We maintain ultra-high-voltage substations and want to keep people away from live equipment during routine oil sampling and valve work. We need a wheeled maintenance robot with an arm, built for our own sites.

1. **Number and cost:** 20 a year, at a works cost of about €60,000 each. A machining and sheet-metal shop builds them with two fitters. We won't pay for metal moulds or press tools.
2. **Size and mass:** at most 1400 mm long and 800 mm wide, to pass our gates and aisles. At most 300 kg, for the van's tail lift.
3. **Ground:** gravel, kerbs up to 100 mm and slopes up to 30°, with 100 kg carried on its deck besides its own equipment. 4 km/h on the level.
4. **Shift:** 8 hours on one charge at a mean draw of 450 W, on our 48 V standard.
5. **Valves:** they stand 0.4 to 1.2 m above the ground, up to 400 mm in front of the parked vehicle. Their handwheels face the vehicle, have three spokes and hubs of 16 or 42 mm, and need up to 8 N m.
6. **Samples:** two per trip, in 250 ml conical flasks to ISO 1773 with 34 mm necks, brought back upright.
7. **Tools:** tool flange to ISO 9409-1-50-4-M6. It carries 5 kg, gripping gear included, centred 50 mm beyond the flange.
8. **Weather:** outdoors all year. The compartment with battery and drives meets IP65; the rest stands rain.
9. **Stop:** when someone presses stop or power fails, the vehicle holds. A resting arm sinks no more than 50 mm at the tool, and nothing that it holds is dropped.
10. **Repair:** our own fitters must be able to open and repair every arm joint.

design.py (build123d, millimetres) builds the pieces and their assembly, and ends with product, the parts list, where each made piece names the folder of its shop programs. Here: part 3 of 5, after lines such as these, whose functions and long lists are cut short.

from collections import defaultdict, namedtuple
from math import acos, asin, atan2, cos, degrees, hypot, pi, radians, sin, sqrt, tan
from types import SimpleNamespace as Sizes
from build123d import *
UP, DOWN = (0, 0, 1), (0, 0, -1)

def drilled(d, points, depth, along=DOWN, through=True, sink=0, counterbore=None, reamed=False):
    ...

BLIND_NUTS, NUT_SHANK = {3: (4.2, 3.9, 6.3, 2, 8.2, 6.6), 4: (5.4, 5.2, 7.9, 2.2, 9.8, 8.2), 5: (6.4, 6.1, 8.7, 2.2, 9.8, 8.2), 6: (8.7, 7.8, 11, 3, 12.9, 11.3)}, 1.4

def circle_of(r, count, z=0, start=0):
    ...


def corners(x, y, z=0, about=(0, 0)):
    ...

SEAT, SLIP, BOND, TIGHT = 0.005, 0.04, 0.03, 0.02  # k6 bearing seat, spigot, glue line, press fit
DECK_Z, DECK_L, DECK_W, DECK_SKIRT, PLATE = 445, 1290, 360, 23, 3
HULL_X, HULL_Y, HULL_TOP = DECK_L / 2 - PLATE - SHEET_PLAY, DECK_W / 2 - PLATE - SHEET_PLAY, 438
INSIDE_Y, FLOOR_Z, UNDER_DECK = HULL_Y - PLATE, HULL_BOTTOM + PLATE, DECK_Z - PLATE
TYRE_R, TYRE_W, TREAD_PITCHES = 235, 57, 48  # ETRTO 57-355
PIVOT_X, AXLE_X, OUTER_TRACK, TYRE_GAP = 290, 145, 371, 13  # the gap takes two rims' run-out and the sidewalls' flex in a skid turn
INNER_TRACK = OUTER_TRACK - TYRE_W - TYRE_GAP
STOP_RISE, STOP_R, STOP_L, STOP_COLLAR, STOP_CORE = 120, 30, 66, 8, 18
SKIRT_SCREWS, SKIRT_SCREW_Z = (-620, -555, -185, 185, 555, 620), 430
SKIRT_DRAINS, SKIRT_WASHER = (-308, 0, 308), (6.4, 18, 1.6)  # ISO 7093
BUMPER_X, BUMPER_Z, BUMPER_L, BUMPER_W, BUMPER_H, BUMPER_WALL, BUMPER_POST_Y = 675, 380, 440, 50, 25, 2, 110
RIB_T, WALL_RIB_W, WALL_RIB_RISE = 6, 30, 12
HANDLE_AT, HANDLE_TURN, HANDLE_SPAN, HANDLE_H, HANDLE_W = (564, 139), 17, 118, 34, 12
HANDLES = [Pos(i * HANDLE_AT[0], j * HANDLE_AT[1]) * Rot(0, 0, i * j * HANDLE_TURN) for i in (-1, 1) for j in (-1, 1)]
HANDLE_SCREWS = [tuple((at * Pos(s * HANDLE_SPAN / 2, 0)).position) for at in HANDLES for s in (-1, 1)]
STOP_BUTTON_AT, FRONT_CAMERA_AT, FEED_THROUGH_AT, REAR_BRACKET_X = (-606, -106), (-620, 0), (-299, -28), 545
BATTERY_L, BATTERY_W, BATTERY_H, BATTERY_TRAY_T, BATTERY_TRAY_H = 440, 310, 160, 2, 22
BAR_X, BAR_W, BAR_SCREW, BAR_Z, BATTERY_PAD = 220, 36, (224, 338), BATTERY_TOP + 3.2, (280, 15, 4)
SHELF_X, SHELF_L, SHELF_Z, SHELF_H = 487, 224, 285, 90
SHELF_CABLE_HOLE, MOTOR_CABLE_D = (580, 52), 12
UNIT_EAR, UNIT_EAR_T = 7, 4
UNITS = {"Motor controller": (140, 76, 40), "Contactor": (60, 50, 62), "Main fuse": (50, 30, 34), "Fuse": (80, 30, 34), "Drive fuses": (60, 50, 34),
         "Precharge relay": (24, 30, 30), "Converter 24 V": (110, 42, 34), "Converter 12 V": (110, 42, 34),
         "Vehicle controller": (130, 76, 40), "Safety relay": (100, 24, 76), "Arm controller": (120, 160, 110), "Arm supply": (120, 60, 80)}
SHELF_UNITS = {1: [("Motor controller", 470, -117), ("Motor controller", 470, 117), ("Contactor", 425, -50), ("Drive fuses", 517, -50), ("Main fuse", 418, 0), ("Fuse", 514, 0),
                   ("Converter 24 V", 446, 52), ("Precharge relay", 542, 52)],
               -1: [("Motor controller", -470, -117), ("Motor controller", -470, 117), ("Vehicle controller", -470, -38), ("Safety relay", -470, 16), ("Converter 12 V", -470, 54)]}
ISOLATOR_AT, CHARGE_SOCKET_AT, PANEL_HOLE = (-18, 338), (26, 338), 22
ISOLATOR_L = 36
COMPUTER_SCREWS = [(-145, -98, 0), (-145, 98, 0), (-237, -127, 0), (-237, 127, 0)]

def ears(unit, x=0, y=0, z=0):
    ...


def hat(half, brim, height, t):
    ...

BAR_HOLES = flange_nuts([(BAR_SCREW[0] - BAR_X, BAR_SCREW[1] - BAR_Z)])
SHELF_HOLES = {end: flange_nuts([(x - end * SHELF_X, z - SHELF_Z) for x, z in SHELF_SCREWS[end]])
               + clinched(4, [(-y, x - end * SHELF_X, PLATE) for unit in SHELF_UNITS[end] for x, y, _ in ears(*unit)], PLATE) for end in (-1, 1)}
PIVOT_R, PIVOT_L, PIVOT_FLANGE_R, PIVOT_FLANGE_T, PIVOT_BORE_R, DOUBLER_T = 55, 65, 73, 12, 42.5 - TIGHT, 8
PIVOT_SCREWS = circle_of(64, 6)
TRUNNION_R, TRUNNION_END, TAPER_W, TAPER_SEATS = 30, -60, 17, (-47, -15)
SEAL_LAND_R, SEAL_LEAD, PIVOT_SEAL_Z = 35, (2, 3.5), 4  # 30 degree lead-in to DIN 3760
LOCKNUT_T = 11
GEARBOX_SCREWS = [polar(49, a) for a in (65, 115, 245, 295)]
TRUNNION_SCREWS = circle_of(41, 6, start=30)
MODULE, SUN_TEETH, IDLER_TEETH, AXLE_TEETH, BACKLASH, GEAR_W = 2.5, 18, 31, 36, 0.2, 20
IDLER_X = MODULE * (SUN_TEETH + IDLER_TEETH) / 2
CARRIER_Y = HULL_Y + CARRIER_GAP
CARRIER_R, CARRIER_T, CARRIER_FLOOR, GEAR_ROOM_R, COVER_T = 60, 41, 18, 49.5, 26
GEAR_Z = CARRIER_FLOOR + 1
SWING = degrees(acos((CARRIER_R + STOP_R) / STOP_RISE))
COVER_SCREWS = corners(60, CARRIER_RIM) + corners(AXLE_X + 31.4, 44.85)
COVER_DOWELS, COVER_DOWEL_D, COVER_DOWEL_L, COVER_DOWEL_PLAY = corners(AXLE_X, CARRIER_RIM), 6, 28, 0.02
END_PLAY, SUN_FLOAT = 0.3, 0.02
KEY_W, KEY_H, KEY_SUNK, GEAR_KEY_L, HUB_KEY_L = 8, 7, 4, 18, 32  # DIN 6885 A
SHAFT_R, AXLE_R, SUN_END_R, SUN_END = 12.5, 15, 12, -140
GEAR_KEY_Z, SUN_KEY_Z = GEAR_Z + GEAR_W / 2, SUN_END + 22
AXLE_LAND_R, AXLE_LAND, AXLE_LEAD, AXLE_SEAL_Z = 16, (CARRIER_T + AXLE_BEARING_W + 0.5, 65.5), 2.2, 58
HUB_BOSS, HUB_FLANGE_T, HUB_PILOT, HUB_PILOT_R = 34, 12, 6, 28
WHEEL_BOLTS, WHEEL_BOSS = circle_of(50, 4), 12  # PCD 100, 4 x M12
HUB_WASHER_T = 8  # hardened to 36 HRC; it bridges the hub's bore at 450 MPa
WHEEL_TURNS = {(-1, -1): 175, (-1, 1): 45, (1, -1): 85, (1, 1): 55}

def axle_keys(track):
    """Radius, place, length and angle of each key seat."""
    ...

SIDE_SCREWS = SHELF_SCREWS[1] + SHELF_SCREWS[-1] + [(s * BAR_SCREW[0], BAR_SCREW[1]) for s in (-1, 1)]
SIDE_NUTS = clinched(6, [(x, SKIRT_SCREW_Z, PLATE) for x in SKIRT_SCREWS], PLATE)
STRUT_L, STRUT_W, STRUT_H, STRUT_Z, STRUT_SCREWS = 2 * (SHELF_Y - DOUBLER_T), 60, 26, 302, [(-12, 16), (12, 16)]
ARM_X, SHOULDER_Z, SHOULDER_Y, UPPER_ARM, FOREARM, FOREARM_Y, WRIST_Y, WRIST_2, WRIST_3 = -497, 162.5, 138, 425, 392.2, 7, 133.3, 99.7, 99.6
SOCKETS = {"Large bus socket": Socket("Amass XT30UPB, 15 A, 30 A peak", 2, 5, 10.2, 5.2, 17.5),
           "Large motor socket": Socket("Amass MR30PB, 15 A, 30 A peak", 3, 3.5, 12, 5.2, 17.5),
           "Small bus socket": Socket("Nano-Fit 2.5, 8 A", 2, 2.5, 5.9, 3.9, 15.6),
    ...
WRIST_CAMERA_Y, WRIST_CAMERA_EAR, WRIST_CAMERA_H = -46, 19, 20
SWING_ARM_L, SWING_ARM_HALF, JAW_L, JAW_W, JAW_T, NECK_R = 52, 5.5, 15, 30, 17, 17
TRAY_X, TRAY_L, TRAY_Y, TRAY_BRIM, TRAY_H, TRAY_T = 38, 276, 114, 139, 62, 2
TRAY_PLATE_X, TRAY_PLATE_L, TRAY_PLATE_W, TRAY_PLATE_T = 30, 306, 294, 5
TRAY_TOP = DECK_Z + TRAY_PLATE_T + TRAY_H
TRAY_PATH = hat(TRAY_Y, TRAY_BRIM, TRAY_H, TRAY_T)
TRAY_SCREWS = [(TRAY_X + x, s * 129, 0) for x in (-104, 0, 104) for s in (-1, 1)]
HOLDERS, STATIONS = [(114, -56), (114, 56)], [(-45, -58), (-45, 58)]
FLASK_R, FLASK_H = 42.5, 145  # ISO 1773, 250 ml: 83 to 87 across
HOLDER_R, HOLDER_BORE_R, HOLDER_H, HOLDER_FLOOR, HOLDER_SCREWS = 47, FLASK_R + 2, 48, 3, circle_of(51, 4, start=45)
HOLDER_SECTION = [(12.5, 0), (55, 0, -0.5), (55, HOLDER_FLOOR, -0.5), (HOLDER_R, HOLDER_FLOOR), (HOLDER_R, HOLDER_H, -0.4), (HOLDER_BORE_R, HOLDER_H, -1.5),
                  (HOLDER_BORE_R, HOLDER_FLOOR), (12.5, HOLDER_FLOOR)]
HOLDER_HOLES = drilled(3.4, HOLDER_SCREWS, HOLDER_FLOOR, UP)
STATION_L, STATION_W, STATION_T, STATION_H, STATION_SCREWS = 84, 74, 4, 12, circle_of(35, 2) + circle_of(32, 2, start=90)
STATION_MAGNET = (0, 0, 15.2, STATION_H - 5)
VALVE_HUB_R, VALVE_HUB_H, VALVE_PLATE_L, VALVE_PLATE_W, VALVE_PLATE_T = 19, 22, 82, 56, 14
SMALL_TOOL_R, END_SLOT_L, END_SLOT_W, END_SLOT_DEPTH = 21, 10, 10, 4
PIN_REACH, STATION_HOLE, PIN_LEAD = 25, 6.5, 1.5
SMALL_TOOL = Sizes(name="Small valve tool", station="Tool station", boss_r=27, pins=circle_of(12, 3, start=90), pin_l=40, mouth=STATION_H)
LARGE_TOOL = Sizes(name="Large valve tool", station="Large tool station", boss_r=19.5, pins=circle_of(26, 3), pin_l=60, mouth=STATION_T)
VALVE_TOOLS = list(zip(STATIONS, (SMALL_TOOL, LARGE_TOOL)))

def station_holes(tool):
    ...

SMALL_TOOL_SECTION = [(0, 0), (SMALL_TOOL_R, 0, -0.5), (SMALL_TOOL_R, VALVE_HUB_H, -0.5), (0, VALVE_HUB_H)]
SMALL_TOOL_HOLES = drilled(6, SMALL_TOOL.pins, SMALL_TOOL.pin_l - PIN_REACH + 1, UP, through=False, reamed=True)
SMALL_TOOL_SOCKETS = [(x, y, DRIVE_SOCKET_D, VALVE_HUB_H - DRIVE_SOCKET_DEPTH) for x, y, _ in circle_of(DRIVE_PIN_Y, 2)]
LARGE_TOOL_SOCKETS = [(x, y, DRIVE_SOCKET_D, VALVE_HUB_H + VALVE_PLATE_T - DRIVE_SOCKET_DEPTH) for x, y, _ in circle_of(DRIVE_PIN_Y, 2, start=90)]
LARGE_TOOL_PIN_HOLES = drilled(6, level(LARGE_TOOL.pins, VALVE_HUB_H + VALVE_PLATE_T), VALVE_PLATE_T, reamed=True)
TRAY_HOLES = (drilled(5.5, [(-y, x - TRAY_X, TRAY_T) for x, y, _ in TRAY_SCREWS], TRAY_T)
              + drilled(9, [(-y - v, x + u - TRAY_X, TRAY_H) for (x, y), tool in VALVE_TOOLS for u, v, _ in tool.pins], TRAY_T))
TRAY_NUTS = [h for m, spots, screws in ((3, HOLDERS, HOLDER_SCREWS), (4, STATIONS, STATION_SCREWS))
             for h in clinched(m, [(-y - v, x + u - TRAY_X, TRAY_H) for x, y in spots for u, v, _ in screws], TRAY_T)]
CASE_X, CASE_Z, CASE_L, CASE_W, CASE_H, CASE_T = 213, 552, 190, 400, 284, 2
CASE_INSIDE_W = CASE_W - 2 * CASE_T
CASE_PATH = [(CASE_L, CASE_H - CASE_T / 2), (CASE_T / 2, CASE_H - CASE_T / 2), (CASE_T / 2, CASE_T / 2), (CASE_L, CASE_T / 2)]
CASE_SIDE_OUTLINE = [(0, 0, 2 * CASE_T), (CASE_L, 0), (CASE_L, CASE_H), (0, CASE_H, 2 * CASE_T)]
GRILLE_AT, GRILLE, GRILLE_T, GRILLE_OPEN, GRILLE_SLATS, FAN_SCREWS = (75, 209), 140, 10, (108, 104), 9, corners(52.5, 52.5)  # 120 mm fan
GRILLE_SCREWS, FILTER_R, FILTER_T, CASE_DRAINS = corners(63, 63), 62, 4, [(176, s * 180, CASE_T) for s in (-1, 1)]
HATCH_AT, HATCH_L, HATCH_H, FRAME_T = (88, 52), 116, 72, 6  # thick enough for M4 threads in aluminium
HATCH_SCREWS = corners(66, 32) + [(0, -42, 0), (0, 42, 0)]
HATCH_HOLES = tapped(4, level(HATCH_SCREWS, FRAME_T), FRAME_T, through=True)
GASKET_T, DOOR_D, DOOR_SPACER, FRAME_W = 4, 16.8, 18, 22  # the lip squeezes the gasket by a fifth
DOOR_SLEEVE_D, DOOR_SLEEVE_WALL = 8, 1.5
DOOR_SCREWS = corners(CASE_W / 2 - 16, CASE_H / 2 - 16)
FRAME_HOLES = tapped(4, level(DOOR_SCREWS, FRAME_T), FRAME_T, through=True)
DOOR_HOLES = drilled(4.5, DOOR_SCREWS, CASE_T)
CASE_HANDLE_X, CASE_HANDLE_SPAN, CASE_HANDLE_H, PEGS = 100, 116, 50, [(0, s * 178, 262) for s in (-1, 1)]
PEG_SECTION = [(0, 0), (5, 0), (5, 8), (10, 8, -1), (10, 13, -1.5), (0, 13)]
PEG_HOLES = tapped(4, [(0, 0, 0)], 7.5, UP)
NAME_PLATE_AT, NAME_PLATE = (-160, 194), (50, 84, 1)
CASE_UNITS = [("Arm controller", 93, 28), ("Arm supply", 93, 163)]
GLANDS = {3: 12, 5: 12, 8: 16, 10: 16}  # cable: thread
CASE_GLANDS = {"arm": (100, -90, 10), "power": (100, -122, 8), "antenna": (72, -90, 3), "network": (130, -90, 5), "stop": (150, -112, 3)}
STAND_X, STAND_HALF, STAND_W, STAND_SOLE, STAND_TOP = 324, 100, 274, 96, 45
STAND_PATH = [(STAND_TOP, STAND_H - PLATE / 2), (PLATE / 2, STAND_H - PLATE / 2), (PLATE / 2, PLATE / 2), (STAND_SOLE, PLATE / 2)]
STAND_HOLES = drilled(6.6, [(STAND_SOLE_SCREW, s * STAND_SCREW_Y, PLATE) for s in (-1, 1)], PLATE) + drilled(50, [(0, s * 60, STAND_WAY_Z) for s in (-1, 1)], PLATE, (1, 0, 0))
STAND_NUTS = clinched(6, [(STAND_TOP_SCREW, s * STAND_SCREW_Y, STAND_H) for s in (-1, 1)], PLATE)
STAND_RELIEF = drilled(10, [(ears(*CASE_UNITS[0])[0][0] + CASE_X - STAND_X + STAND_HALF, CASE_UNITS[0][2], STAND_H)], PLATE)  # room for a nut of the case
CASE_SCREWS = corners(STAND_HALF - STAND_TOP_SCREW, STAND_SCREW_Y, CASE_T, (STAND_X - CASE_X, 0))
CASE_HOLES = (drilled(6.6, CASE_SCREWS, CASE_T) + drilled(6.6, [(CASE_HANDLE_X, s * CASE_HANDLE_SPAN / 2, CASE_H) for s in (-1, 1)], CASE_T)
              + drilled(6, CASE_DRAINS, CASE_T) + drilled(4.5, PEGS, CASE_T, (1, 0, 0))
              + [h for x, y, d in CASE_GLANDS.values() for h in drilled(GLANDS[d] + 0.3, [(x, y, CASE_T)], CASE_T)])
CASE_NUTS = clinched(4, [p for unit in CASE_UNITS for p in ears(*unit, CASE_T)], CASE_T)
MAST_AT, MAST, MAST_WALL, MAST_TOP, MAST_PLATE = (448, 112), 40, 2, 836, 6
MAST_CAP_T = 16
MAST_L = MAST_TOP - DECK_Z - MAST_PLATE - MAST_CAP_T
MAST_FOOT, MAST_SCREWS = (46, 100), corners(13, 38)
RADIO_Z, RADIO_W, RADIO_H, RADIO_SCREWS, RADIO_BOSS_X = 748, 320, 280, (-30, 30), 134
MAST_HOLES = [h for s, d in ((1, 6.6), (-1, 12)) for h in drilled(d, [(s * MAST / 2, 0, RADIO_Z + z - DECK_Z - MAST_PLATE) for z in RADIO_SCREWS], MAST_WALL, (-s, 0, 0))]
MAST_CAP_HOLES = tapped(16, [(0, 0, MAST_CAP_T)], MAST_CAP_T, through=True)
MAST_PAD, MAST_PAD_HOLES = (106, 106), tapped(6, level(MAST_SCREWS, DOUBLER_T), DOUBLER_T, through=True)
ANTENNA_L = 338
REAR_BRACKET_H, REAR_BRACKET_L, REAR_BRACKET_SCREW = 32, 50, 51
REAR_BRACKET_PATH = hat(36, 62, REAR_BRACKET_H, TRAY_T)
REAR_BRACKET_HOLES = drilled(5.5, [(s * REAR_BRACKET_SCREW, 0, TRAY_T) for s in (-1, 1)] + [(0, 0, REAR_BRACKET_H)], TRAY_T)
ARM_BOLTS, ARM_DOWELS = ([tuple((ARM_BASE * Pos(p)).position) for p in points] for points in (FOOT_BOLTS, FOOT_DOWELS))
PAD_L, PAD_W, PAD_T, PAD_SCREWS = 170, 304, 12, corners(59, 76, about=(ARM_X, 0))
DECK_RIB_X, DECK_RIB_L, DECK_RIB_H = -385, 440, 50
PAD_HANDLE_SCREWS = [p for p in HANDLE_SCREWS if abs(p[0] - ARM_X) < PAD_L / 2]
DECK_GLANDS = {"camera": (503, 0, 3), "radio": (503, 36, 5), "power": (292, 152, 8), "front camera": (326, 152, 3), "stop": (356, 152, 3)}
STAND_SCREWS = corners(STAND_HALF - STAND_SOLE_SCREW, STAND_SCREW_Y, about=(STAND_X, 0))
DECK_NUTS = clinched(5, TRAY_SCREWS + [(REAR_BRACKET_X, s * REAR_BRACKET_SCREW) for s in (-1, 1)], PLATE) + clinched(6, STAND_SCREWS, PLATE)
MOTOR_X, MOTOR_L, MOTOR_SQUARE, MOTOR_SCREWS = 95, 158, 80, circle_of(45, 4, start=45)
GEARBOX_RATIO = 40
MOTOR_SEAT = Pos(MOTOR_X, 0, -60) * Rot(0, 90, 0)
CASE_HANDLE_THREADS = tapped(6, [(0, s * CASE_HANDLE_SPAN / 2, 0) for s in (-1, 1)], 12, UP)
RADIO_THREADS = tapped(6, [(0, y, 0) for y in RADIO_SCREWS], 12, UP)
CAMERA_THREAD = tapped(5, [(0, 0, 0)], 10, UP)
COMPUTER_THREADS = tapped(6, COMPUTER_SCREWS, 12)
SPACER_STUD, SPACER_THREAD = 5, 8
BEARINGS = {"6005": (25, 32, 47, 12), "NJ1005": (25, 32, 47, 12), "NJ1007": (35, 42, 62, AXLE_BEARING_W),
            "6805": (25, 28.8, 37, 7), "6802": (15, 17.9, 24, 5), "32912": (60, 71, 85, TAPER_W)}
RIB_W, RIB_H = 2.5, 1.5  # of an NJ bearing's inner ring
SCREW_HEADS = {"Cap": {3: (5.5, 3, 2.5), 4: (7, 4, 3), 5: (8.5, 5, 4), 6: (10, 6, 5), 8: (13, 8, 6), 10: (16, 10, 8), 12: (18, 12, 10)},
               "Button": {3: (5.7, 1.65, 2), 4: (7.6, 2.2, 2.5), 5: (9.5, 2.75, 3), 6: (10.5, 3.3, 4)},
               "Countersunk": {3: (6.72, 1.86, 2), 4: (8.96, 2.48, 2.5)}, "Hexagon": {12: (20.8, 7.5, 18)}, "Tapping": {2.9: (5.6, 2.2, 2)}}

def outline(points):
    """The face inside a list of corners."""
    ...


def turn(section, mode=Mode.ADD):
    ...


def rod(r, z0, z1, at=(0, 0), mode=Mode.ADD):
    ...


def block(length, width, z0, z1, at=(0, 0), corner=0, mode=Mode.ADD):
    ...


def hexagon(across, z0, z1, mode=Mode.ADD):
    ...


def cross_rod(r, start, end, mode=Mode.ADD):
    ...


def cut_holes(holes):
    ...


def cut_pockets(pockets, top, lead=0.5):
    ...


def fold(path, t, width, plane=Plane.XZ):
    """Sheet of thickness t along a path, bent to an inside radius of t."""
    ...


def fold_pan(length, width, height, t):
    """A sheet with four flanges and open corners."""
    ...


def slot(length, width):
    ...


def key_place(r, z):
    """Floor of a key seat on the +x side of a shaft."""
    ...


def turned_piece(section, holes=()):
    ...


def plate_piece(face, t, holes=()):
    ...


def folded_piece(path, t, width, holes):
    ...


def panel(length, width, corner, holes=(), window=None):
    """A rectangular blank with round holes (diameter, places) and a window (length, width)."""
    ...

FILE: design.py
def make_wrist_camera():
    with BuildPart() as camera:
        block(29, 34, 0, WRIST_CAMERA_H, corner=2)
        block(2 * WRIST_CAMERA_EAR + 8, 8, 0, 2, corner=2)
        cross_rod(7, (0, -17, WRIST_CAMERA_H / 2), (0, -29, WRIST_CAMERA_H / 2))
        cut_holes(drilled(3.4, circle_of(WRIST_CAMERA_EAR, 2, 2), 2))
    return camera.part


# ================================================================ tray
def tray_plate_blank():
    return panel(TRAY_PLATE_L, TRAY_PLATE_W, 5, [(5.5, [(x - TRAY_PLATE_X, y) for x, y, _ in TRAY_SCREWS])])


def make_tray_plate():
    return plate_piece(tray_plate_blank(), TRAY_PLATE_T)


def make_tray():
    return folded_piece(TRAY_PATH, TRAY_T, TRAY_L, TRAY_HOLES + TRAY_NUTS)


def make_flask_holder():
    return turned_piece(HOLDER_SECTION, HOLDER_HOLES)


def make_flask():
    return turned_piece([(0, 0), (FLASK_R + 3.6, 0, 12), (NECK_R, 108, 20), (NECK_R, FLASK_H - 4), (NECK_R + 2, FLASK_H - 3), (NECK_R + 2, FLASK_H, 1),
                         (NECK_R - 2, FLASK_H), (NECK_R - 2, 108, 22), (FLASK_R + 1, 2, 10), (0, 2)])


def tool_station(tool):
    with BuildPart() as station:
        block(STATION_L, STATION_W, 0, STATION_T, corner=3)
        turn([(0, 0), (tool.boss_r, 0), (tool.boss_r, STATION_H, -1), (0, STATION_H)])
        cut_pockets([STATION_MAGNET], STATION_H, 0)
        cut_holes(station_holes(tool))
    return station.part


def make_tool_station():
    return tool_station(SMALL_TOOL)


def make_large_tool_station():
    return tool_station(LARGE_TOOL)


def make_small_valve_tool():
    with BuildPart() as tool:
        turn(SMALL_TOOL_SECTION)
        cut_pockets(SMALL_TOOL_SOCKETS, VALVE_HUB_H, PIN_LEAD)
        cut_holes(SMALL_TOOL_HOLES)
    return tool.part


def make_large_valve_tool():
    with BuildPart() as tool:
        rod(VALVE_HUB_R, 0, VALVE_HUB_H)
        block(VALVE_PLATE_L, VALVE_PLATE_W, VALVE_HUB_H, VALVE_HUB_H + VALVE_PLATE_T, corner=5)
        chamfer(tool.edges().group_by(Axis.Z)[-1], 1)
        for side in (-1, 1):
            extrude(Pos(side * VALVE_PLATE_L / 2, 0, VALVE_HUB_H + VALVE_PLATE_T) * slot(2 * END_SLOT_L, END_SLOT_W), -END_SLOT_DEPTH, mode=Mode.SUBTRACT)
        cut_pockets(LARGE_TOOL_SOCKETS, VALVE_HUB_H + VALVE_PLATE_T, PIN_LEAD)
        cut_holes(LARGE_TOOL_PIN_HOLES)
    return tool.part


# ================================================================ control case
def make_case_shell():
    return folded_piece(CASE_PATH, CASE_T, CASE_INSIDE_W, CASE_HOLES + CASE_NUTS)


def case_side_blank(hatch):
    with BuildSketch() as blank:
        add(outline(CASE_SIDE_OUTLINE))
        with Locations(GRILLE_AT):
            Circle(58, mode=Mode.SUBTRACT)
            with Locations(*GRILLE_SCREWS):
                Circle(1.7, mode=Mode.SUBTRACT)
        if hatch:
            with Locations(GRILLE_AT), Locations(*FAN_SCREWS):
                Circle(2.25, mode=Mode.SUBTRACT)
            with Locations(HATCH_AT):
                RectangleRounded(HATCH_L, HATCH_H, 1.5, mode=Mode.SUBTRACT)
                with Locations(*HATCH_SCREWS):
                    Circle(2.25, mode=Mode.SUBTRACT)
    return blank.sketch.face()


def make_case_near_side():
    return plate_piece(case_side_blank(True), CASE_T)


def make_case_far_side():
    return plate_piece(case_side_blank(False), CASE_T)


def hatch_blank():
    return panel(HATCH_L + 30, HATCH_H + 22, 3)


def make_hatch():  # blanks off a connector window from inside, bedded in sealant; the case is serviced through its door
    return plate_piece(hatch_blank(), FRAME_T, HATCH_HOLES)


def door_frame_blank():
    return panel(CASE_INSIDE_W, CASE_H - 2 * CASE_T, 1.5, window=(CASE_INSIDE_W - 2 * FRAME_W, CASE_H - 2 * CASE_T - 2 * FRAME_W))


def make_door_frame():
    return plate_piece(door_frame_blank(), FRAME_T, FRAME_HOLES)


def door_gasket_blank():
    return panel(CASE_W - 1, CASE_H - 1, 2, window=(CASE_W - 20, CASE_H - 20))


def make_door_gasket():
    return plate_piece(door_gasket_blank(), GASKET_T)


def make_door_sleeve():
    return make_ring(DOOR_SLEEVE_D - 2 * DOOR_SLEEVE_WALL, DOOR_SLEEVE_D, DOOR_SPACER)


def make_door():  # the corners are welded shut after folding, and drawn open
    with BuildPart() as door:
        fold_pan(CASE_W, CASE_H, -DOOR_D, CASE_T)
        cut_holes(DOOR_HOLES)
    return door.part


def make_grille():
    length, height = GRILLE_OPEN
    with BuildPart() as grille:
        block(GRILLE, GRILLE, 0, GRILLE_T, corner=6)
        chamfer(grille.edges().group_by(Axis.Z)[-1], 2.5)
        block(length, height, 0, GRILLE_T, mode=Mode.SUBTRACT)
        rod(FILTER_R, 0, FILTER_T, mode=Mode.SUBTRACT)
        # The slats overlap, and shed rain outward.
        for k in range(GRILLE_SLATS):
            y = height * (k / GRILLE_SLATS - 0.5) - 1
            extrude(Plane.YZ * outline([(y, GRILLE_T), (y + 9, FILTER_T), (y + 12, FILTER_T), (y + 3, GRILLE_T)]), length / 2 + 1, both=True)
        with Locations((0, 0, GRILLE_T)), GridLocations(length + 14, height / (2 * GRILLE_SLATS), 2, 2 * GRILLE_SLATS):
            Box(10, 2, 2, mode=Mode.SUBTRACT)
        cut_holes(drilled(2.3, GRILLE_SCREWS, 8, UP) + drilled(8, FAN_SCREWS, 4.5, UP))
    return grille.part


def make_filter_mat():  # at its free thickness
    return plate_piece(Face(Wire.make_circle(FILTER_R - 0.5)), FILTER_T + 1)


def make_fan():
    with BuildPart() as fan:
        block(119, 119, 0, 25, corner=8)
        rod(57, 0, 25, mode=Mode.SUBTRACT)
        rod(21, 0, 23)
        block(116, 5, 0, 3)
        block(5, 116, 0, 3)
        with Locations((0, 0, 13)), PolarLocations(36, 7):
            Box(36, 26, 1.5, rotation=(35, 0, 0))
        cut_holes(drilled(4.5, FAN_SCREWS, 25, UP))
    return fan.part


def make_case_handle():
    half = CASE_HANDLE_SPAN / 2
    with BuildPart() as handle:
        extrude(Plane.YZ * outline([(-half - 9, 0), (9 - half, 0), (9 - half, CASE_HANDLE_H - 17, 10), (half - 9, CASE_HANDLE_H - 17, 10), (half - 9, 0), (half + 9, 0),
                                    (half + 9, CASE_HANDLE_H, 24), (-half - 9, CASE_HANDLE_H, 24)]), 12, both=True)
        fillet([e for e in handle.edges() if abs(e.center().X) > 11 and e.center().Z > 1], 7)
        cut_holes(CASE_HANDLE_THREADS)
    return handle.part


def make_peg():
    return turned_piece(PEG_SECTION, PEG_HOLES)


def name_plate_blank():
    return panel(*NAME_PLATE[:2], 3)


def make_name_plate():
    return plate_piece(name_plate_blank(), NAME_PLATE[2])


def make_case_foot():
    return folded_piece(STAND_PATH, PLATE, STAND_W, STAND_HOLES + STAND_NUTS + STAND_RELIEF)


# ================================================================ radio and deck fittings
def make_mast():
    with BuildPart() as mast:
        block(MAST, MAST, 0, MAST_L, corner=MAST_WALL)
        block(MAST - 2 * MAST_WALL, MAST - 2 * MAST_WALL, 0, MAST_L, mode=Mode.SUBTRACT)
        cut_holes(MAST_HOLES)
    return mast.part


def mast_foot_blank():
    return panel(*MAST_FOOT, 4, [(6.6, MAST_SCREWS), (10, [(0, 0)])])


def make_mast_foot():
    return plate_piece(mast_foot_blank(), MAST_PLATE)


def mast_doubler_blank():
    return panel(*MAST_PAD, 8)


def make_mast_doubler():
    return plate_piece(mast_doubler_blank(), DOUBLER_T, MAST_PAD_HOLES)


def make_mast_cap():
    return plate_piece(panel(MAST, MAST, MAST_WALL), MAST_CAP_T, MAST_CAP_HOLES)


def make_antenna_base():
    with BuildPart() as base:
        turn([(0, -MAST_CAP_T), (8, -MAST_CAP_T), (8, 14), (10.5, 14, -1), (10.5, 28, -1), (8, 28), (8, 32), (12, 32, -1.5), (12, 90, -1), (0, 90)])
        hexagon(22, 0, 7)
    return base.part


def make_antenna():
    return turned_piece([(0, 90), (10, 90), (10, ANTENNA_L - 24), (12, ANTENNA_L - 24), (12, ANTENNA_L, 3), (0, ANTENNA_L)])


def radio_outline(inset, z):
    x, y = RADIO_W / 2 - inset, RADIO_H / 2 - inset
    half = [(x, 16 - y, 22), (x, y - 16, 22), (x / 2, y, 60), (-x / 2, y, 60)]
    return Pos(0, 0, z) * outline(half + [(-u, -v, r) for u, v, r in half])


def make_radio():  # z = 0 on the mast; a die-cast back with a raised middle, two side bosses, a vent and a row of screw wells
    with BuildPart() as radio:
        loft([Pos(0, 0, z) * panel(w, h, r) for z, w, h, r in ((0, 130, 180, 30), (18, 170, 220, 45))], ruled=True)
        loft([radio_outline(8, 18), radio_outline(0, 26)], ruled=True)
        wells = corners(RADIO_W / 2 - 24, RADIO_H / 2 - 40, 18) + corners(RADIO_W / 2 - 24, 45, 18) + corners(60, RADIO_H / 2 - 19, 18)
        for side in (-1, 1):
            loft([Pos(side * RADIO_BOSS_X, 0, z) * panel(w, h, r) for z, w, h, r in ((12, 16, 44, 6), (18, 22, 50, 9))], ruled=True)
        block(30, 8, 18, 21, (0, RADIO_H / 2 - 19), corner=3, mode=Mode.SUBTRACT)
        cut_holes(RADIO_THREADS + drilled(9, wells, 4, UP))
    return radio.part


def make_radome():
    with BuildPart() as radome:
        extrude(radio_outline(-1, 26), 10, dir=UP)
        fillet(radome.edges().group_by(Axis.Z)[-1], 6)
    return radome.part


def make_rear_bracket():
    return folded_piece(REAR_BRACKET_PATH, TRAY_T, REAR_BRACKET_L, REAR_BRACKET_HOLES)


def make_drive_camera():  # looks along -x
    with BuildPart() as camera:
        block(22, 36, 0, 34, corner=3)
        cross_rod(8, (-11, 0, 19), (-23, 0, 19))
        cut_holes(CAMERA_THREAD)
    return camera.part


def make_stop_button():
    return turned_piece([(0, -34), (8, -34), (8, 0), (11, 0), (11, 6, -1), (7, 6), (7, 14), (14.5, 14, 1), (14.5, 26, 4), (0, 28)])


def make_isolator():  # z = 0 on the inside of the wall
    return turned_piece([(0, -ISOLATOR_L), (22, -ISOLATOR_L, -3), (22, 0), (PANEL_HOLE / 2, 0), (PANEL_HOLE / 2, 14), (9, 14), (9, 30, -1.5), (0, 30)])


def make_panel_unit(r, height):
    """A round unit in a 22 mm panel hole: charging socket or deck feed-through."""
    return turned_piece([(0, -24), (PANEL_HOLE / 2, -24), (PANEL_HOLE / 2, 0), (r, 0), (r, height / 2, -2), (r / 2, height / 2), (r / 2, height, -1.5), (0, height)])


def make_panel_nut(m):
    with BuildPart() as nut:
        hexagon(m + 5, 0, 4)
        rod(m / 2, 0, 4, mode=Mode.SUBTRACT)
    return nut.part


def make_grommet(hole, bore):  # at its free size
    r = hole / 2 + 0.3
    return turned_piece([(bore / 2, -6), (r, -6, -0.5), (r, 0), (r + 1.7, 0), (r + 1.7, 3, 1.5), (bore / 2, 3)])


def make_gland(cable_d):  # closed on its cable
    m = GLANDS[cable_d]
    with BuildPart() as gland:
        turn([(0, -8), (m / 2, -8), (m / 2, m + 4), (m / 2 + 1.4, m + 4), (m / 2 + 1.4, m + 10, 3), (0, m + 10)])
        hexagon(m + 3, 0, 3.5)
        hexagon(m + 3, 5.5, m + 4)
        rod(cable_d / 2, -8, m + 10, mode=Mode.SUBTRACT)
    return gland.part


def make_battery():
    with BuildPart() as pack:
        block(BATTERY_L, BATTERY_W, 0, BATTERY_H, corner=8)
        for y in (-40, 40):
            block(36, 24, BATTERY_H, BATTERY_H + 16, (160, y), 3)
        for x in (-100, 100):  # carrying straps
            fold(hat(55, 75, 26, 3), 3, 24, Plane(Pos(x, 0, BATTERY_H) * Plane.YZ.location))
    return pack.part


def make_unit(name):
    """A boxed electrical unit on two ears, with a strip of keyed sockets on top"""
    length, width, height = UNITS[name]
    with BuildPart() as unit:
        block(length, width, 0, height, corner=-2)
        block(length + 4 * UNIT_EAR, 20, 0, UNIT_EAR_T)
        block(length - 12, 16, height, height + 8)
        cut_holes(drilled(4.5, ears(name, z=UNIT_EAR_T), UNIT_EAR_T))
    return unit.part


def make_computer():  # hangs under the deck
    with BuildPart() as computer:
        block(120, 280, -48, 0, (-191, 0), 4)
        for k in range(9):
            block(4, 270, -58, -48, (-239 + 12 * k, 0))
        cut_holes(COMPUTER_THREADS)
    return computer.part


# ================================================================ standard parts
def make_ring(bore, outside, width, edge=0):
    return turned_piece([(bore / 2, 0, -edge), (outside / 2, 0, -edge), (outside / 2, width, -edge), (bore / 2, width, -edge)])


def ball_track(number, r, width):
    """The balls of a deep-groove bearing, drawn with its outer ring, run in this groove of the inner."""
    return [(r, width / 2 - 1), (r - 0.8, width / 2 - 0.4), (r - 0.8, width / 2 + 0.4), (r, width / 2 + 1)] if number[0] == "6" else []


def make_inner_ring(number):
    bore, split_d, outside, width = BEARINGS[number]
    r = split_d / 2
    rib = [(r + RIB_H, 0), (r + RIB_H, RIB_W), (r, RIB_W)] if number[0] == "N" else [(r, 0)]
    return turned_piece([(bore / 2, 0, -0.3), *rib, *ball_track(number, r, width), (r, width), (bore / 2, width, -0.3)])


def make_outer_ring(number):
    bore, split_d, outside, width = BEARINGS[number]
    r, land = split_d / 2 + 0.03, outside / 2 - (split_d - bore) / 2
    rollers = [(r, RIB_W + 0.05), (r + RIB_H, RIB_W + 0.05), (r + RIB_H, 0.3)] if number[0] == "N" else [(r, 0.3)]
    return turned_piece([*rollers, (land, 0.3), (land, 0), (outside / 2, 0, -0.3), (outside / 2, width, -0.3), (land, width), (land, width - 0.3), (r, width - 0.3),
                         *ball_track(number, r, width)[::-1]])


def make_pin(d, length):
    return turned_piece([(0, 0), (d / 2, 0, -d / 10), (d / 2, length, -d / 10), (0, length)])


def make_magnet():
    return turned_piece([(0, 0), (7.5, 0), (7.5, 5), (0, 5)])


def make_blind_nut(m):
    hole, barrel, collar, height, length, depth = BLIND_NUTS[m]
    return turned_piece([(m / 2, -NUT_SHANK), (hole / 2 + TIGHT, -NUT_SHANK), (hole / 2 + TIGHT, 0), (collar / 2, 0), (collar / 2, height), (barrel / 2, height),
                         (barrel / 2, length, -0.3), (0, length), (0, depth - NUT_SHANK), (m / 2, depth - NUT_SHANK)])


def make_fan_nut():
    with BuildPart() as nut:
        hexagon(7, 0, 3.2)
        rod(3.3, 3.2, 5)
        rod(2, 0, 5, mode=Mode.SUBTRACT)
    return nut.part


def make_key(length):
    return plate_piece(slot(length, KEY_W), KEY_H)


def make_screw(kind, m, length):
    head, height, key = SCREW_HEADS[kind][m]
    r = m / 2
    heads = {"Cap": [(r, 0), (head / 2, 0), (head / 2, height, -m / 10), (0, height)],
             "Button": [(r, 0), (head / 2, 0), (head / 2, 0.2 * height), (0.33 * head, height, 0.3 * head), (0, height)],
             "Tapping": [(r, 0), (head / 2, 0), (head / 2, height, height / 2), (0, height)],
             "Countersunk": [(r, -height), (head / 2, 0), (0, 0)],
             "Hexagon": [(r, 0), (0, 0)]}
    with BuildPart() as screw:
        turn([(0, -length), (r, -length, -min(0.12 * m, 0.6)), *heads[kind]])
        top = 0 if kind == "Countersunk" else height
        if kind == "Hexagon":
            hexagon(key, 0, height)
            turn([(key / 2, height), (head / 2 + 1, height - 1.8), (head / 2 + 1, height)], Mode.SUBTRACT)
        else:
            hexagon(key, top - 0.55 * height, top, Mode.SUBTRACT)
    return screw.part


def make_spacer(m, length):
    with BuildPart() as spacer:
        hexagon(m + 2.5, 0, length)
        rod(m / 2, -SPACER_STUD, 0)
        rod(m / 2, length - SPACER_THREAD, length, mode=Mode.SUBTRACT)
    return spacer.part


def make_socket(piece):
    """A board socket with its plug in, and the rib of its key or latch."""
    length, width, height = SOCKETS[piece][3:]
    with BuildPart() as socket:
        block(length, width, 0, height)
        block(3, 1.4, height / 2, height, (0, width / 2 + 0.7))
    return socket.part


def make_reader_socket():
    return plate_piece(panel(4.5, 8, 0.3), 2)


# ================================================================ putting it together
PLACES, BODIES = defaultdict(list), defaultdict(list, chassis=[])
JOINS, JOINTS, COUPLES, LOOPS, STOPS, DRIVES, CABLES, WHEELS, ORDER = ([] for _ in range(9))
FLIP = Rot(180, 0, 0)
DECK = Pos(0, 0, DECK_Z)


def frame(origin, x_dir, z_dir):
    return Location(Plane(origin, x_dir=x_dir, z_dir=z_dir))


def point(at, p=(0, 0, 0)):
    return [round(v, 4) for v in (at * Pos(p)).position]


def way(at, v=UP):
    return [round(c, 6) for c in ((at * Pos(v)).position - at.position).normalized()]


def place(piece, at, body="chassis"):
    """Gives the piece another copy, and returns that copy's name."""
    PLACES[piece].append(at)
    BODIES[body].append(f"{piece}-{len(PLACES[piece])}")
    return BODIES[body][-1]


def put(steps, copies, come_from=None, travel=150):
    steps.append({"put": [copies] if isinstance(copies, str) else list(copies), **({"from": list(come_from), "travel": travel} if come_from else {})})
    return copies


def join(how, a, *others):
    JOINS.extend([a, other, how] for other in others)
    return a


def group(steps, name, inner_steps, come_from, travel=200):
    steps.append({"group": name, "steps": inner_steps})
    put(steps, "@" + name, come_from, travel)


def screws(steps, size, at, spots, body="chassis", then=()):
    """Screws whose heads bear on the plane at; then: their further moves, if they sit in a closed room."""
    names, travel = [place(size, at * Pos(p[0], p[1]), body) for p in spots], float(size.rpartition("x")[2]) + 12
    if then:
        steps.append({"put": names, "path": [[c * travel for c in way(at)], *then]})
    else:
        put(steps, names, way(at), travel)

def clinch_nuts(steps, sheet, at, holes):
    """Presses a blind nut into each hole of the sheet that lies at at, from behind."""
    for along in dict.fromkeys(tuple(h.along) for h in holes):
        nuts = [place(f"Blind nut M{m}", at * Location(Plane(h.at + h.along * h.depth, z_dir=along)))
                for h in holes for m, sizes in BLIND_NUTS.items() if tuple(h.along) == along and sizes[0] == h.d]
        join("press", sheet, *put(steps, nuts, way(at, along), 30))


def fit_gland(steps, cable_d, at, t, body="chassis", then=()):
    put(steps, place(f"Cable gland {cable_d}", at, body), way(at), 40)
    nut = place(f"Gland nut M{GLANDS[cable_d]}", at * Pos(0, 0, -t) * FLIP, body)
    steps.append({"put": [nut], "path": [[40 * c for c in way(at, DOWN)], *then]})


def bearing(number, at, inner_body, outer_body, play=0):
    """play: how far a roller bearing's outer ring stands off the rib of its inner."""
    return [place(f"Inner ring {number}", at, inner_body), place(f"Outer ring {number}", at * Pos(0, 0, play), outer_body)]


def hinge(name, on, moves, at, axis=UP, **words):
    JOINTS.append({"name": name, "type": "hinge", "on": on, "moves": moves, "at": point(at), "axis": way(at, axis), **words})


def cable(d, *runs, finish="black rubber"):
    """Each run is a body, a frame, and the (point, direction) pairs that the cable passes in that frame."""
    CABLES.append({"d": d, "finish": finish, "through": [[body, point(at, p), way(at, v)] for body, at, spots in runs for p, v in spots]})


def backward(spots):
    return [(p, tuple(-c for c in v)) for p, v in reversed(spots)]


def side_frame(side, x=0, z=0):
    """On the hull's middle plane, with z pointing out of that side and y up."""
    return frame((x, 0, z), (-side, 0, 0), (0, side, 0))


def weld_hull():
    belly = put(ORDER, place("Belly", Location()))
    join("weld", put(ORDER, place("Battery tray", Pos(0, 0, FLOOR_Z)), UP, 320), belly)  # plug welds
    ribs = []
    for end in (-1, 1):
        ribs += put(ORDER, [place("Wall rib", Pos(end * (HULL_X - PLATE - WALL_RIB_W / 2), 0, BUMPER_Z + s * WALL_RIB_RISE - RIB_T / 2)) for s in (-1, 1)], (-end, 0, 0), 60)
    join("weld", belly, *ribs)
    for side, y in ((-1, -INSIDE_Y), (1, HULL_Y)):
        steps, at = [], side_frame(side) * Pos(0, 0, INSIDE_Y)
        wall = put(steps, place("Hull side", frame((0, y, 0), (1, 0, 0), (0, -1, 0))))
        clinch_nuts(steps, wall, at, SIDE_NUTS)
        pads = put(steps, [place("Pivot doubler", side_frame(side, end * PIVOT_X, TYRE_R) * Pos(0, 0, INSIDE_Y - DOUBLER_T)) for end in (-1, 1)], (0, -side, 0), 30)
        join("weld", wall, belly, *pads, *ribs)  # MIG seams
        group(ORDER, f"hull wall {wall[-1]}", steps, (0, side, 0), 60)
    for end in (-1, 1):
        steps, at = [], frame((end * BUMPER_X, 0, BUMPER_Z), (end, 0, 0), (0, -1, 0))
        wall = frame((end * HULL_X, 0, BUMPER_Z), (0, 1, 0), (end, 0, 0))
        bar = put(steps, place("Bumper", at))
        join("weld", bar, *put(steps, [place("Bumper post", wall * Pos(s * BUMPER_POST_Y, 0)) for s in (-1, 1)], (-end, 0, 0), 40))
        for tip in (at, at * FLIP):
            join("press", put(steps, place("Bumper plug", tip * Pos(0, 0, BUMPER_L / 2)), way(tip), 30), bar)
        group(ORDER, f"bumper {bar[-1]}", steps, (end, 0, 0), 60)
        screws(ORDER, "Cap screw M8x16", wall * Pos(0, 0, -PLATE) * FLIP, circle_of(BUMPER_POST_Y, 2), then=[[-end * WALL_RIB_W, 0, 0], [0, 0, 120]])
    stern = frame((HULL_X, 0, 0), (0, 1, 0), (1, 0, 0))
    ORDER.append({"put": [place("Isolator", stern * Pos(*ISOLATOR_AT, -PLATE))], "path": [[-70, 0, 0], [0, 0, 160]]})
    put(ORDER, place(f"Panel nut M{PANEL_HOLE}", stern * Pos(ISOLATOR_AT)), way(stern), 80)
    fit_panel_unit(ORDER, "Charging socket", stern * Pos(CHARGE_SOCKET_AT), PANEL_HOLE)


def fit_panel_unit(steps, piece, at, m):
    put(steps, place(piece, at), way(at), 60)
    put(steps, place(f"Panel nut M{m}", at * Pos(0, 0, -PLATE) * FLIP), way(at, DOWN), 40)


def fit_bogie(end, side):
    """Pivot, geared motor, carrier and gear train of one wheel pair; returns its hubs."""
    name = f"{'front' if end < 0 else 'rear'} {'left' if side < 0 else 'right'}"
    bogie, sun = f"{name} bogie", f"{name} sun"
    axis = side_frame(side, end * PIVOT_X, TYRE_R)
    wall, back = axis * Pos(0, 0, HULL_Y), axis * Pos(0, 0, CARRIER_Y)
    out, inward, across = way(axis), way(axis, DOWN), (0, 0, side)

    post = put(ORDER, place("Stop post", wall * Pos(0, STOP_RISE)), out, 40)
    screws(ORDER, "Cap screw M12x30", wall * Pos(0, STOP_RISE, -PLATE - DOUBLER_T) * FLIP, [(0, 0)])
    sleeve = join("glue", put(ORDER, place("Stop sleeve", wall * Pos(0, STOP_RISE)), out, 80), post)

    steps = []
    shell = put(steps, place("Pivot housing", wall))
    outer = put(steps, bearing("32912", wall * Pos(0, 0, TAPER_SEATS[1]), bogie, "chassis"), out, 60)
    join("press", put(steps, place("Pivot seal", wall * Pos(0, 0, PIVOT_SEAL_Z)), out, 40), shell)
    trunnion = put(steps, place("Trunnion", wall, bogie), out, 100)
    inner = put(steps, bearing("32912", wall * Pos(0, 0, TAPER_SEATS[0]), bogie, "chassis"), inward, 60)
    put(steps, place("Locknut", wall * Pos(0, 0, TAPER_SEATS[0] - LOCKNUT_T), bogie), inward, 40)
    join("press", shell, outer[1], inner[1])
    join("press", trunnion, outer[0], inner[0])
    group(ORDER, f"{name} pivot", steps, out, 100)  # on flange sealant
    screws(ORDER, "Cap screw M8x25", wall * Pos(0, 0, PIVOT_FLANGE_T), PIVOT_SCREWS)

    flange = wall * Pos(0, 0, -PIVOT_L)
    case = flange * Rot(0, 0, 0 if end != side else 180)
    spindle, steps = case * MOTOR_SEAT, []
    gearbox = put(steps, [place("Wheel gearbox", case), place("Gearbox input", spindle, f"{name} motor"), place("Gearbox output", flange, sun)])
    motor = put(steps, [place("Wheel motor", spindle), place("Wheel motor rotor", spindle, f"{name} motor")], way(spindle), 50)
    join("press", motor[1], gearbox[1])  # the gearbox's own clamping hub
    screws(steps, "Cap screw M6x20", spindle * Pos(0, 0, 10), MOTOR_SCREWS)
    ORDER.extend([{"group": f"{name} drive", "steps": steps}, {"put": [f"@{name} drive"], "path": [[0, -side * 6, 0], [0, 0, 300]]}])
    for rise, spots in ((4, GEARBOX_SCREWS[2:]), (-4, GEARBOX_SCREWS[:2])):
        screws(ORDER, "Cap screw M6x20", flange * Pos(0, 0, -10) * FLIP, spots, then=[[0, 0, rise], [-end * 110, 0, 0], [0, 0, 320]])
    hinge(f"{name} motor", "chassis", f"{name} motor", spindle * Pos(0, 0, 50))

    steps = []  # the carrier takes its pins on the press table, lying on its back
    carrier = put(steps, place("Carrier", back, bogie))
    join("press", carrier, *put(steps, [place("Cover dowel", back * Pos(x, y, CARRIER_T - COVER_DOWEL_L / 2), bogie) for x, y, _ in COVER_DOWELS], out, 40))
    join("press", carrier, *put(steps, [place("Idler pin", back * Pos(x * IDLER_X, 0, 5), bogie) for x in (side, -side)], out, 60))
    group(ORDER, f"{name} carrier", steps, out, 80)
    screws(ORDER, "Cap screw M8x16", back * Pos(0, 0, CARRIER_FLOOR - 10), TRUNNION_SCREWS, bogie)
    cover = place("Carrier cover", back * Pos(0, 0, CARRIER_T) * FLIP, bogie)
    hinge(f"{name} swing", "chassis", bogie, wall, across, range=[-round(SWING, 1), round(SWING, 1)], holds_by="load")
    STOPS.extend({"joint": f"{name} swing", "at": s * round(SWING, 1), "between": [carrier, sleeve]} for s in (-1, 1))

    def seat_bearing(steps, number, at, shaft, body, holder=None, play=0):
        """Without a holder, the outer ring floats."""
        rings = put(steps, bearing(number, at, body, bogie, play), inward if holder == carrier else out, 180)
        join("press", rings[0], shaft)
        if holder:
            join("press", rings[1], holder)

    def fit_key(steps, shaft, at, body, r, z, length, angle=0):
        at = at * Rot(0, 0, angle)
        join("press", put(steps, place(f"Key 8x7x{length}", at * key_place(r, z), body), way(at, (1, 0, 0)), 20), shaft)

    steps = []
    pinion = put(steps, place("Sun shaft", back, sun))
    seat_bearing(steps, "6005", back * Pos(0, 0, 6), pinion, sun, carrier)
    fit_key(steps, pinion, back, sun, SUN_END_R, SUN_KEY_Z, HUB_KEY_L)
    group(ORDER, f"{name} sun", steps, out, 230)
    hinge(sun, bogie, sun, back, across)
    # One motor turns both wheels of the pair: 3.18 N m at 27 A, and 4.7 at the controller's 40 A, x 40 x 2 x 0.9; 4500 rpm give 5 km/h.
    DRIVES.append({"joint": f"{name} inner wheel", "by": motor, "rated": 229, "peak": 338, "speed": 337, "brake": True})

    hubs, train = [], {}
    for aft, track, piece in ((-1, INNER_TRACK, "Short axle"), (1, OUTER_TRACK, "Long axle")):
        which, x = f"{name} {'inner' if aft < 0 else 'outer'}", -aft * side
        idler_body, wheel = f"{which} idler", f"{which} wheel"
        at = back * Pos(x * IDLER_X, 0) * Rot(0, 0, 0 if x > 0 else 180)
        put(ORDER, place("Thrust washer", at * Pos(0, 0, CARRIER_FLOOR), bogie), out, 60)
        steps = []
        idler = put(steps, place("Idler", at * Pos(0, 0, GEAR_Z + 0.1), idler_body))
        join("press", put(steps, place("Needle cup", at * Pos(0, 0, GEAR_Z + 2), idler_body), out, 40), idler)
        group(ORDER, idler_body, steps, out, 60)
        put(ORDER, place("Thrust washer", at * Pos(0, 0, GEAR_Z + GEAR_W), bogie), out, 60)
        hinge(idler_body, bogie, idler_body, at, across)

        at = back * Pos(x * AXLE_X, 0) * Rot(0, 0, WHEEL_TURNS[end, aft])
        steps = []
        shaft = put(steps, place(piece, at, wheel))
        fit_key(steps, shaft, at, wheel, *axle_keys(track)[0])
        gear = join("press", put(steps, place("Axle gear", at * Pos(0, 0, GEAR_Z), wheel), inward, 60), shaft)
        seat_bearing(steps, "NJ1005", at * Pos(0, 0, CARRIER_FLOOR) * FLIP, shaft, wheel, carrier)
        seat_bearing(steps, "NJ1007", at * Pos(0, 0, CARRIER_T), shaft, wheel, cover, END_PLAY)
        group(ORDER, f"{which} axle", steps, out, 80)
        hinge(wheel, bogie, wheel, at, across)
        train[aft] = [(idler_body, idler, IDLER_TEETH), (wheel, gear, AXLE_TEETH)]
        hubs.append((track, wheel, at, shaft))
    seat_bearing(ORDER, "6005", back * Pos(0, 0, CARRIER_T), pinion, sun)
    put(ORDER, cover, out, 170)  # packed with grease, on flange sealant; silicone sealant closes the dowel holes
    gears = train[-1][::-1] + [(sun, pinion, SUN_TEETH)] + train[1]
    for a, b in zip(gears, gears[1:]):
        COUPLES.append({"follows": b[0], "drive": a[0], "ratio": -a[2] / b[2], "between": [b[1], a[1]]})
    COUPLES.append({"follows": f"{name} motor", "drive": sun, "ratio": GEARBOX_RATIO, "between": gearbox[1:], "unit": True})
    screws(ORDER, "Cap screw M4x30", back * Pos(0, 0, CARRIER_T + COVER_T - 6), COVER_SCREWS, bogie)
    for track, wheel, at, shaft in hubs:
        face = at * Pos(0, 0, track - CARRIER_Y)
        join("press", put(ORDER, place("Axle seal", at * Pos(0, 0, AXLE_SEAL_Z), bogie), out, 140), cover)
        for seat in axle_keys(track)[1:]:
            fit_key(ORDER, shaft, at, wheel, *seat)
        put(ORDER, place("Hub", face, wheel), out, 140)
        put(ORDER, place("Hub washer", face * Pos(0, 0, HUB_PILOT), wheel), out, 100)
        screws(ORDER, "Cap screw M10x30", face * Pos(0, 0, HUB_PILOT + HUB_WASHER_T), [(0, 0)], wheel)
    return hubs


def mount_wheel(track, wheel, at, _):
    face = at * Pos(0, 0, track - CARRIER_Y)
    rim, tyre = place("Rim", face, wheel), place("Tyre", face, wheel)
    put(ORDER, [rim, tyre], way(face), 160)
    screws(ORDER, "Hexagon screw M12x25", face * Pos(0, 0, WHEEL_BOSS), WHEEL_BOLTS, wheel)
    if track == INNER_TRACK:
        WHEELS.append([wheel, tyre])


def fit_units(steps, at, units):
    for unit, x, y in units:
        put(steps, place(unit, at * Pos(x, y)), UP, 100)
        screws(steps, "Cap screw M4x10", at * Pos(0, 0, UNIT_EAR_T), ears(unit, x, y))


def fit_electrics():
    put(ORDER, place("Battery", Pos(0, 0, FLOOR_Z + BATTERY_TRAY_T)), UP, 340)
    for end, piece in ((-1, "Front shelf"), (1, "Rear shelf")):
        steps, at = [], Pos(end * BAR_X, 0, BAR_Z) * Rot(0, 0, -90 * end)
        bar = put(steps, place("Battery bar", at))
        clinch_nuts(steps, bar, at, BAR_HOLES)
        join("glue", put(steps, place("Battery pad", at * Pos(0, -BAR_W / 4, -BATTERY_PAD[2])), DOWN, 20), bar)
        group(ORDER, f"battery bar {bar[-1]}", steps, UP, 200)
        ORDER.append({"put": [place("Strut", Pos(end * PIVOT_X, 0, STRUT_Z) * Rot(0, 0, 90))], "path": [[end * 50, 0, 0], [0, 0, 200]]})
        for side in (-1, 1):
            flange = side_frame(-side, end * PIVOT_X, STRUT_Z) * Pos(0, 0, PLATE - STRUT_L / 2)
            screws(ORDER, "Cap screw M6x10", flange, STRUT_SCREWS, then=[[0, -side * 20, 0], [0, 0, 200]])
        steps, at = [], Pos(end * SHELF_X, 0, SHELF_Z) * Rot(0, 0, -90)
        shelf = put(steps, place(piece, at))
        clinch_nuts(steps, shelf, at, SHELF_HOLES[end])
        join("press", shelf, *put(steps, [place("Large grommet", Pos(end * SHELF_CABLE_HOLE[0], s * SHELF_CABLE_HOLE[1], SHELF_Z + PLATE)) for s in (-1, 1)], UP, 100))
        fit_units(steps, Pos(0, 0, SHELF_Z + PLATE), SHELF_UNITS[end])
        ORDER.extend([{"group": piece.lower(), "steps": steps}, {"put": ["@" + piece.lower()], "path": [[0, 0, 30], [-end * 51.5, 0, 0], [0, 0, 200]]}])
    for side in (-1, 1):
        screws(ORDER, "Button screw M6x12", side_frame(side) * Pos(0, 0, HULL_Y), [(-side * x, z) for x, z in SIDE_SCREWS])


def fit_deck():
    steps, under = [], DECK * Pos(0, 0, -PLATE) * FLIP
    deck = put(steps, place("Deck", DECK))
    join("weld", put(steps, place("Mast doubler", Pos(*MAST_AT, UNDER_DECK - DOUBLER_T)), DOWN, 40), deck)
    pad = join("weld", put(steps, place("Arm doubler", Pos(ARM_X, 0, UNDER_DECK - PAD_T)), DOWN, 60), deck)
    for side in (-1, 1):
        join("weld", put(steps, place("Deck rib", side_frame(side, DECK_RIB_X, UNDER_DECK - DECK_RIB_H / 2) * Pos(0, 0, PAD_W / 2)), DOWN, 80), deck, pad)
    clinch_nuts(steps, deck, DECK, DECK_NUTS)
    join("glue", put(steps, place("Deck seal", Pos(0, 0, HULL_TOP)), DOWN, 40), deck)
    put(steps, place("Computer", Pos(0, 0, UNDER_DECK)), DOWN, 60)
    screws(steps, "Sealing screw M6x12", DECK, PAD_SCREWS + COMPUTER_SCREWS)
    join("press", pad, *put(steps, [place("Dowel 8x20", DECK * Pos(x, y, -12)) for x, y, _ in ARM_DOWELS], UP, 40))
    put(steps, [place("Deck handle", DECK * at * Pos(0, HANDLE_W / 2) * Rot(90, 0, 0)) for at in HANDLES], UP, 40)
    screws(steps, "Sealing screw M5x10", under, [p for p in HANDLE_SCREWS if p not in PAD_HANDLE_SCREWS])
    screws(steps, "Sealing screw M5x22", under * Pos(0, 0, PAD_T), PAD_HANDLE_SCREWS)
    put(steps, place("Drive camera", DECK * Pos(FRONT_CAMERA_AT)), UP, 60)
    screws(steps, "Sealing screw M5x10", under, [FRONT_CAMERA_AT])
    fit_panel_unit(steps, "Stop button", DECK * Pos(STOP_BUTTON_AT), 16)
    fit_panel_unit(steps, "Deck feed-through", DECK * Pos(FEED_THROUGH_AT), PANEL_HOLE)
    for x, y, d in DECK_GLANDS.values():
        fit_gland(steps, d, DECK * Pos(x, y), PLATE)
    group(ORDER, "deck", steps, UP, 120)
    for side in (-1, 1):
        skirt, spots = side_frame(side) * Pos(0, 0, DECK_W / 2), [(x, SKIRT_SCREW_Z) for x in SKIRT_SCREWS]
        put(ORDER, [place("Skirt washer", skirt * Pos(p)) for p in spots[1:-1]], way(skirt), 20)
        screws(ORDER, "Button screw M6x16", skirt * Pos(0, 0, SKIRT_WASHER[2]), spots[1:-1])
        screws(ORDER, "Button screw M6x12", skirt, [spots[0], spots[-1]])


def fit_tray():
    top, steps = Pos(0, 0, TRAY_TOP), []
    put(ORDER, place("Tray plate", DECK * Pos(TRAY_PLATE_X, 0)), UP, 60)
    at = DECK * Pos(TRAY_X, 0, TRAY_PLATE_T) * Rot(0, 0, -90)
    clinch_nuts(steps, put(steps, place("Tray", at)), at, TRAY_NUTS)
    for spot in HOLDERS:
        put(steps, place("Flask holder", top * Pos(spot)), UP, 70)
        screws(steps, "Button screw M3x8", top * Pos(*spot, HOLDER_FLOOR), HOLDER_SCREWS)
    for spot, tool in VALVE_TOOLS:
        station = put(steps, place(tool.station, top * Pos(spot)), UP, 70)
        screws(steps, "Button screw M4x10", top * Pos(*spot, STATION_T), STATION_SCREWS)
        join("glue", put(steps, place("Magnet", top * Pos(*spot, STATION_MAGNET[3])), UP, 70), station)
    group(ORDER, "tray", steps, UP, 80)
    screws(ORDER, "Cap screw M5x16", DECK * Pos(0, 0, TRAY_PLATE_T + TRAY_T), TRAY_SCREWS, then=[[0, 0, 230]])
    for k, (spot, tool) in enumerate(VALVE_TOOLS, 1):
        at, steps = top * Pos(*spot, STATION_H), []
        head = join("magnet", put(steps, place(tool.name, at)), f"Magnet-{k}")
        join("press", head, *put(steps, [place(f"Tool pin 6x{tool.pin_l}", at * Pos(x, y, -PIN_REACH)) for x, y, _ in tool.pins], DOWN, 70))
        group(ORDER, tool.name.lower(), steps, UP, 80)
    for k, spot in enumerate(HOLDERS, 1):
        join("rests", put(ORDER, place("Flask", top * Pos(*spot, HOLDER_FLOOR)), UP, 160), f"Flask holder-{k}")


CASE = Pos(CASE_X, 0, CASE_Z)
DOORWAY = CASE * frame((CASE_L, 0, CASE_H / 2), (0, 1, 0), (1, 0, 0))


def fit_case():
    for k in (1, 2):
        steps, at = [], DECK * Pos(STAND_X, 0) * Rot(0, 0, 180 * (k - 1)) * Pos(-STAND_HALF, 0)
        clinch_nuts(steps, put(steps, place("Case foot", at)), at, STAND_NUTS)
        group(ORDER, f"case foot {k}", steps, UP, 250)
    screws(ORDER, "Button screw M6x12", DECK * Pos(0, 0, PLATE), STAND_SCREWS)
    steps, aft, out_of_door = [], (1, 0, 0), [250, 0, 0]
    near, far = (CASE * frame((0, y, 0), (1, 0, 0), (0, -1, 0)) for y in (-CASE_INSIDE_W / 2, CASE_W / 2))
    front = CASE * frame((0, 0, 0), (0, -1, 0), (-1, 0, 0))
    shell = put(steps, place("Case shell", CASE))
    clinch_nuts(steps, shell, CASE, CASE_NUTS)
    ring = put(steps, place("Door frame", DOORWAY * Pos(0, 0, -FRAME_T)), aft, 30)
    join("weld", shell, ring, put(steps, place("Case near side", near), (0, -1, 0), 30), put(steps, place("Case far side", far), (0, 1, 0), 30))  # TIG seams
    put(steps, [place("Peg", front * Pos(y, z)) for _, y, z in PEGS], way(front), 30)
    for _, y, z in PEGS:
        screws(steps, "Button screw M4x8", front * Pos(0, 0, -CASE_T) * Rot(0, 180, 0), [(y, z)], then=[[0, -y, -60], out_of_door])
    steps.append({"put": [place("Hatch", near * Pos(*HATCH_AT, -FRAME_T))], "path": [[0, 60, 40], out_of_door]})
    screws(steps, "Button screw M4x8", near * Pos(*HATCH_AT, CASE_T), HATCH_SCREWS)
    steps.append({"put": [place("Fan", near * Pos(GRILLE_AT) * FLIP)], "path": [[0, 60, -40], out_of_door]})
    screws(steps, "Cap screw M4x35", near * Pos(*GRILLE_AT, CASE_T), FAN_SCREWS)
    steps.append({"put": [place("Fan nut", near * Pos(*GRILLE_AT, -25) * FLIP * Pos(p)) for p in FAN_SCREWS], "path": [[0, 20, 0], [0, 30, -40], out_of_door]})
    for at in (near * Pos(*GRILLE_AT, CASE_T), far * Pos(GRILLE_AT) * Rot(0, 180, 0)):
        put(steps, place("Filter mat", at), way(at), 30)
        put(steps, place("Grille", at), way(at), 30)
        screws(steps, "Tapping screw 2.9x9.5", at * Pos(0, 0, -CASE_T) * FLIP, GRILLE_SCREWS, then=[[0, -60 * way(at)[1], -30], out_of_door])
    put(steps, place("Case handle", CASE * Pos(CASE_HANDLE_X, 0, CASE_H)), UP, 30)
    screws(steps, "Button screw M6x12", CASE * Pos(CASE_HANDLE_X, 0, CASE_H - CASE_T) * FLIP, circle_of(CASE_HANDLE_SPAN / 2, 2, start=90), then=[[0, 0, -30], out_of_door])
    join("glue", put(steps, place("Name plate", front * Pos(-NAME_PLATE_AT[0], NAME_PLATE_AT[1])), way(front), 30), shell)
    for x, y, d in CASE_GLANDS.values():
        fit_gland(steps, d, CASE * Pos(x, y) * FLIP, CASE_T, then=[out_of_door])
    for unit, x, y in reversed(CASE_UNITS):
        steps.append({"put": [place(unit, CASE * Pos(x, y, CASE_T))], "path": [[0, -y / 2, 40], out_of_door]})
        screws(steps, "Cap screw M4x10", CASE * Pos(0, 0, CASE_T + UNIT_EAR_T), ears(unit, x, y), then=[[0, 0, 130], [0, -y, 0], out_of_door])
    group(ORDER, "control case", steps, UP, 150)
    screws(ORDER, "Button screw M6x12", CASE * Pos(0, 0, CASE_T), CASE_SCREWS, then=[[0, 0, 130], out_of_door])
    join("glue", put(ORDER, place("Door gasket", DOORWAY), aft, 40), ring)


def fit_door():
    steps, face = [], DOORWAY * Pos(0, 0, DOOR_SPACER + CASE_T)
    door = put(steps, place("Door", face))
    join("weld", door, *put(steps, [place("Door sleeve", DOORWAY * Pos(p)) for p in DOOR_SCREWS], way(face, DOWN), 30))
    group(ORDER, "door", steps, way(face), 60)
    screws(ORDER, "Button screw M4x30", face, DOOR_SCREWS)
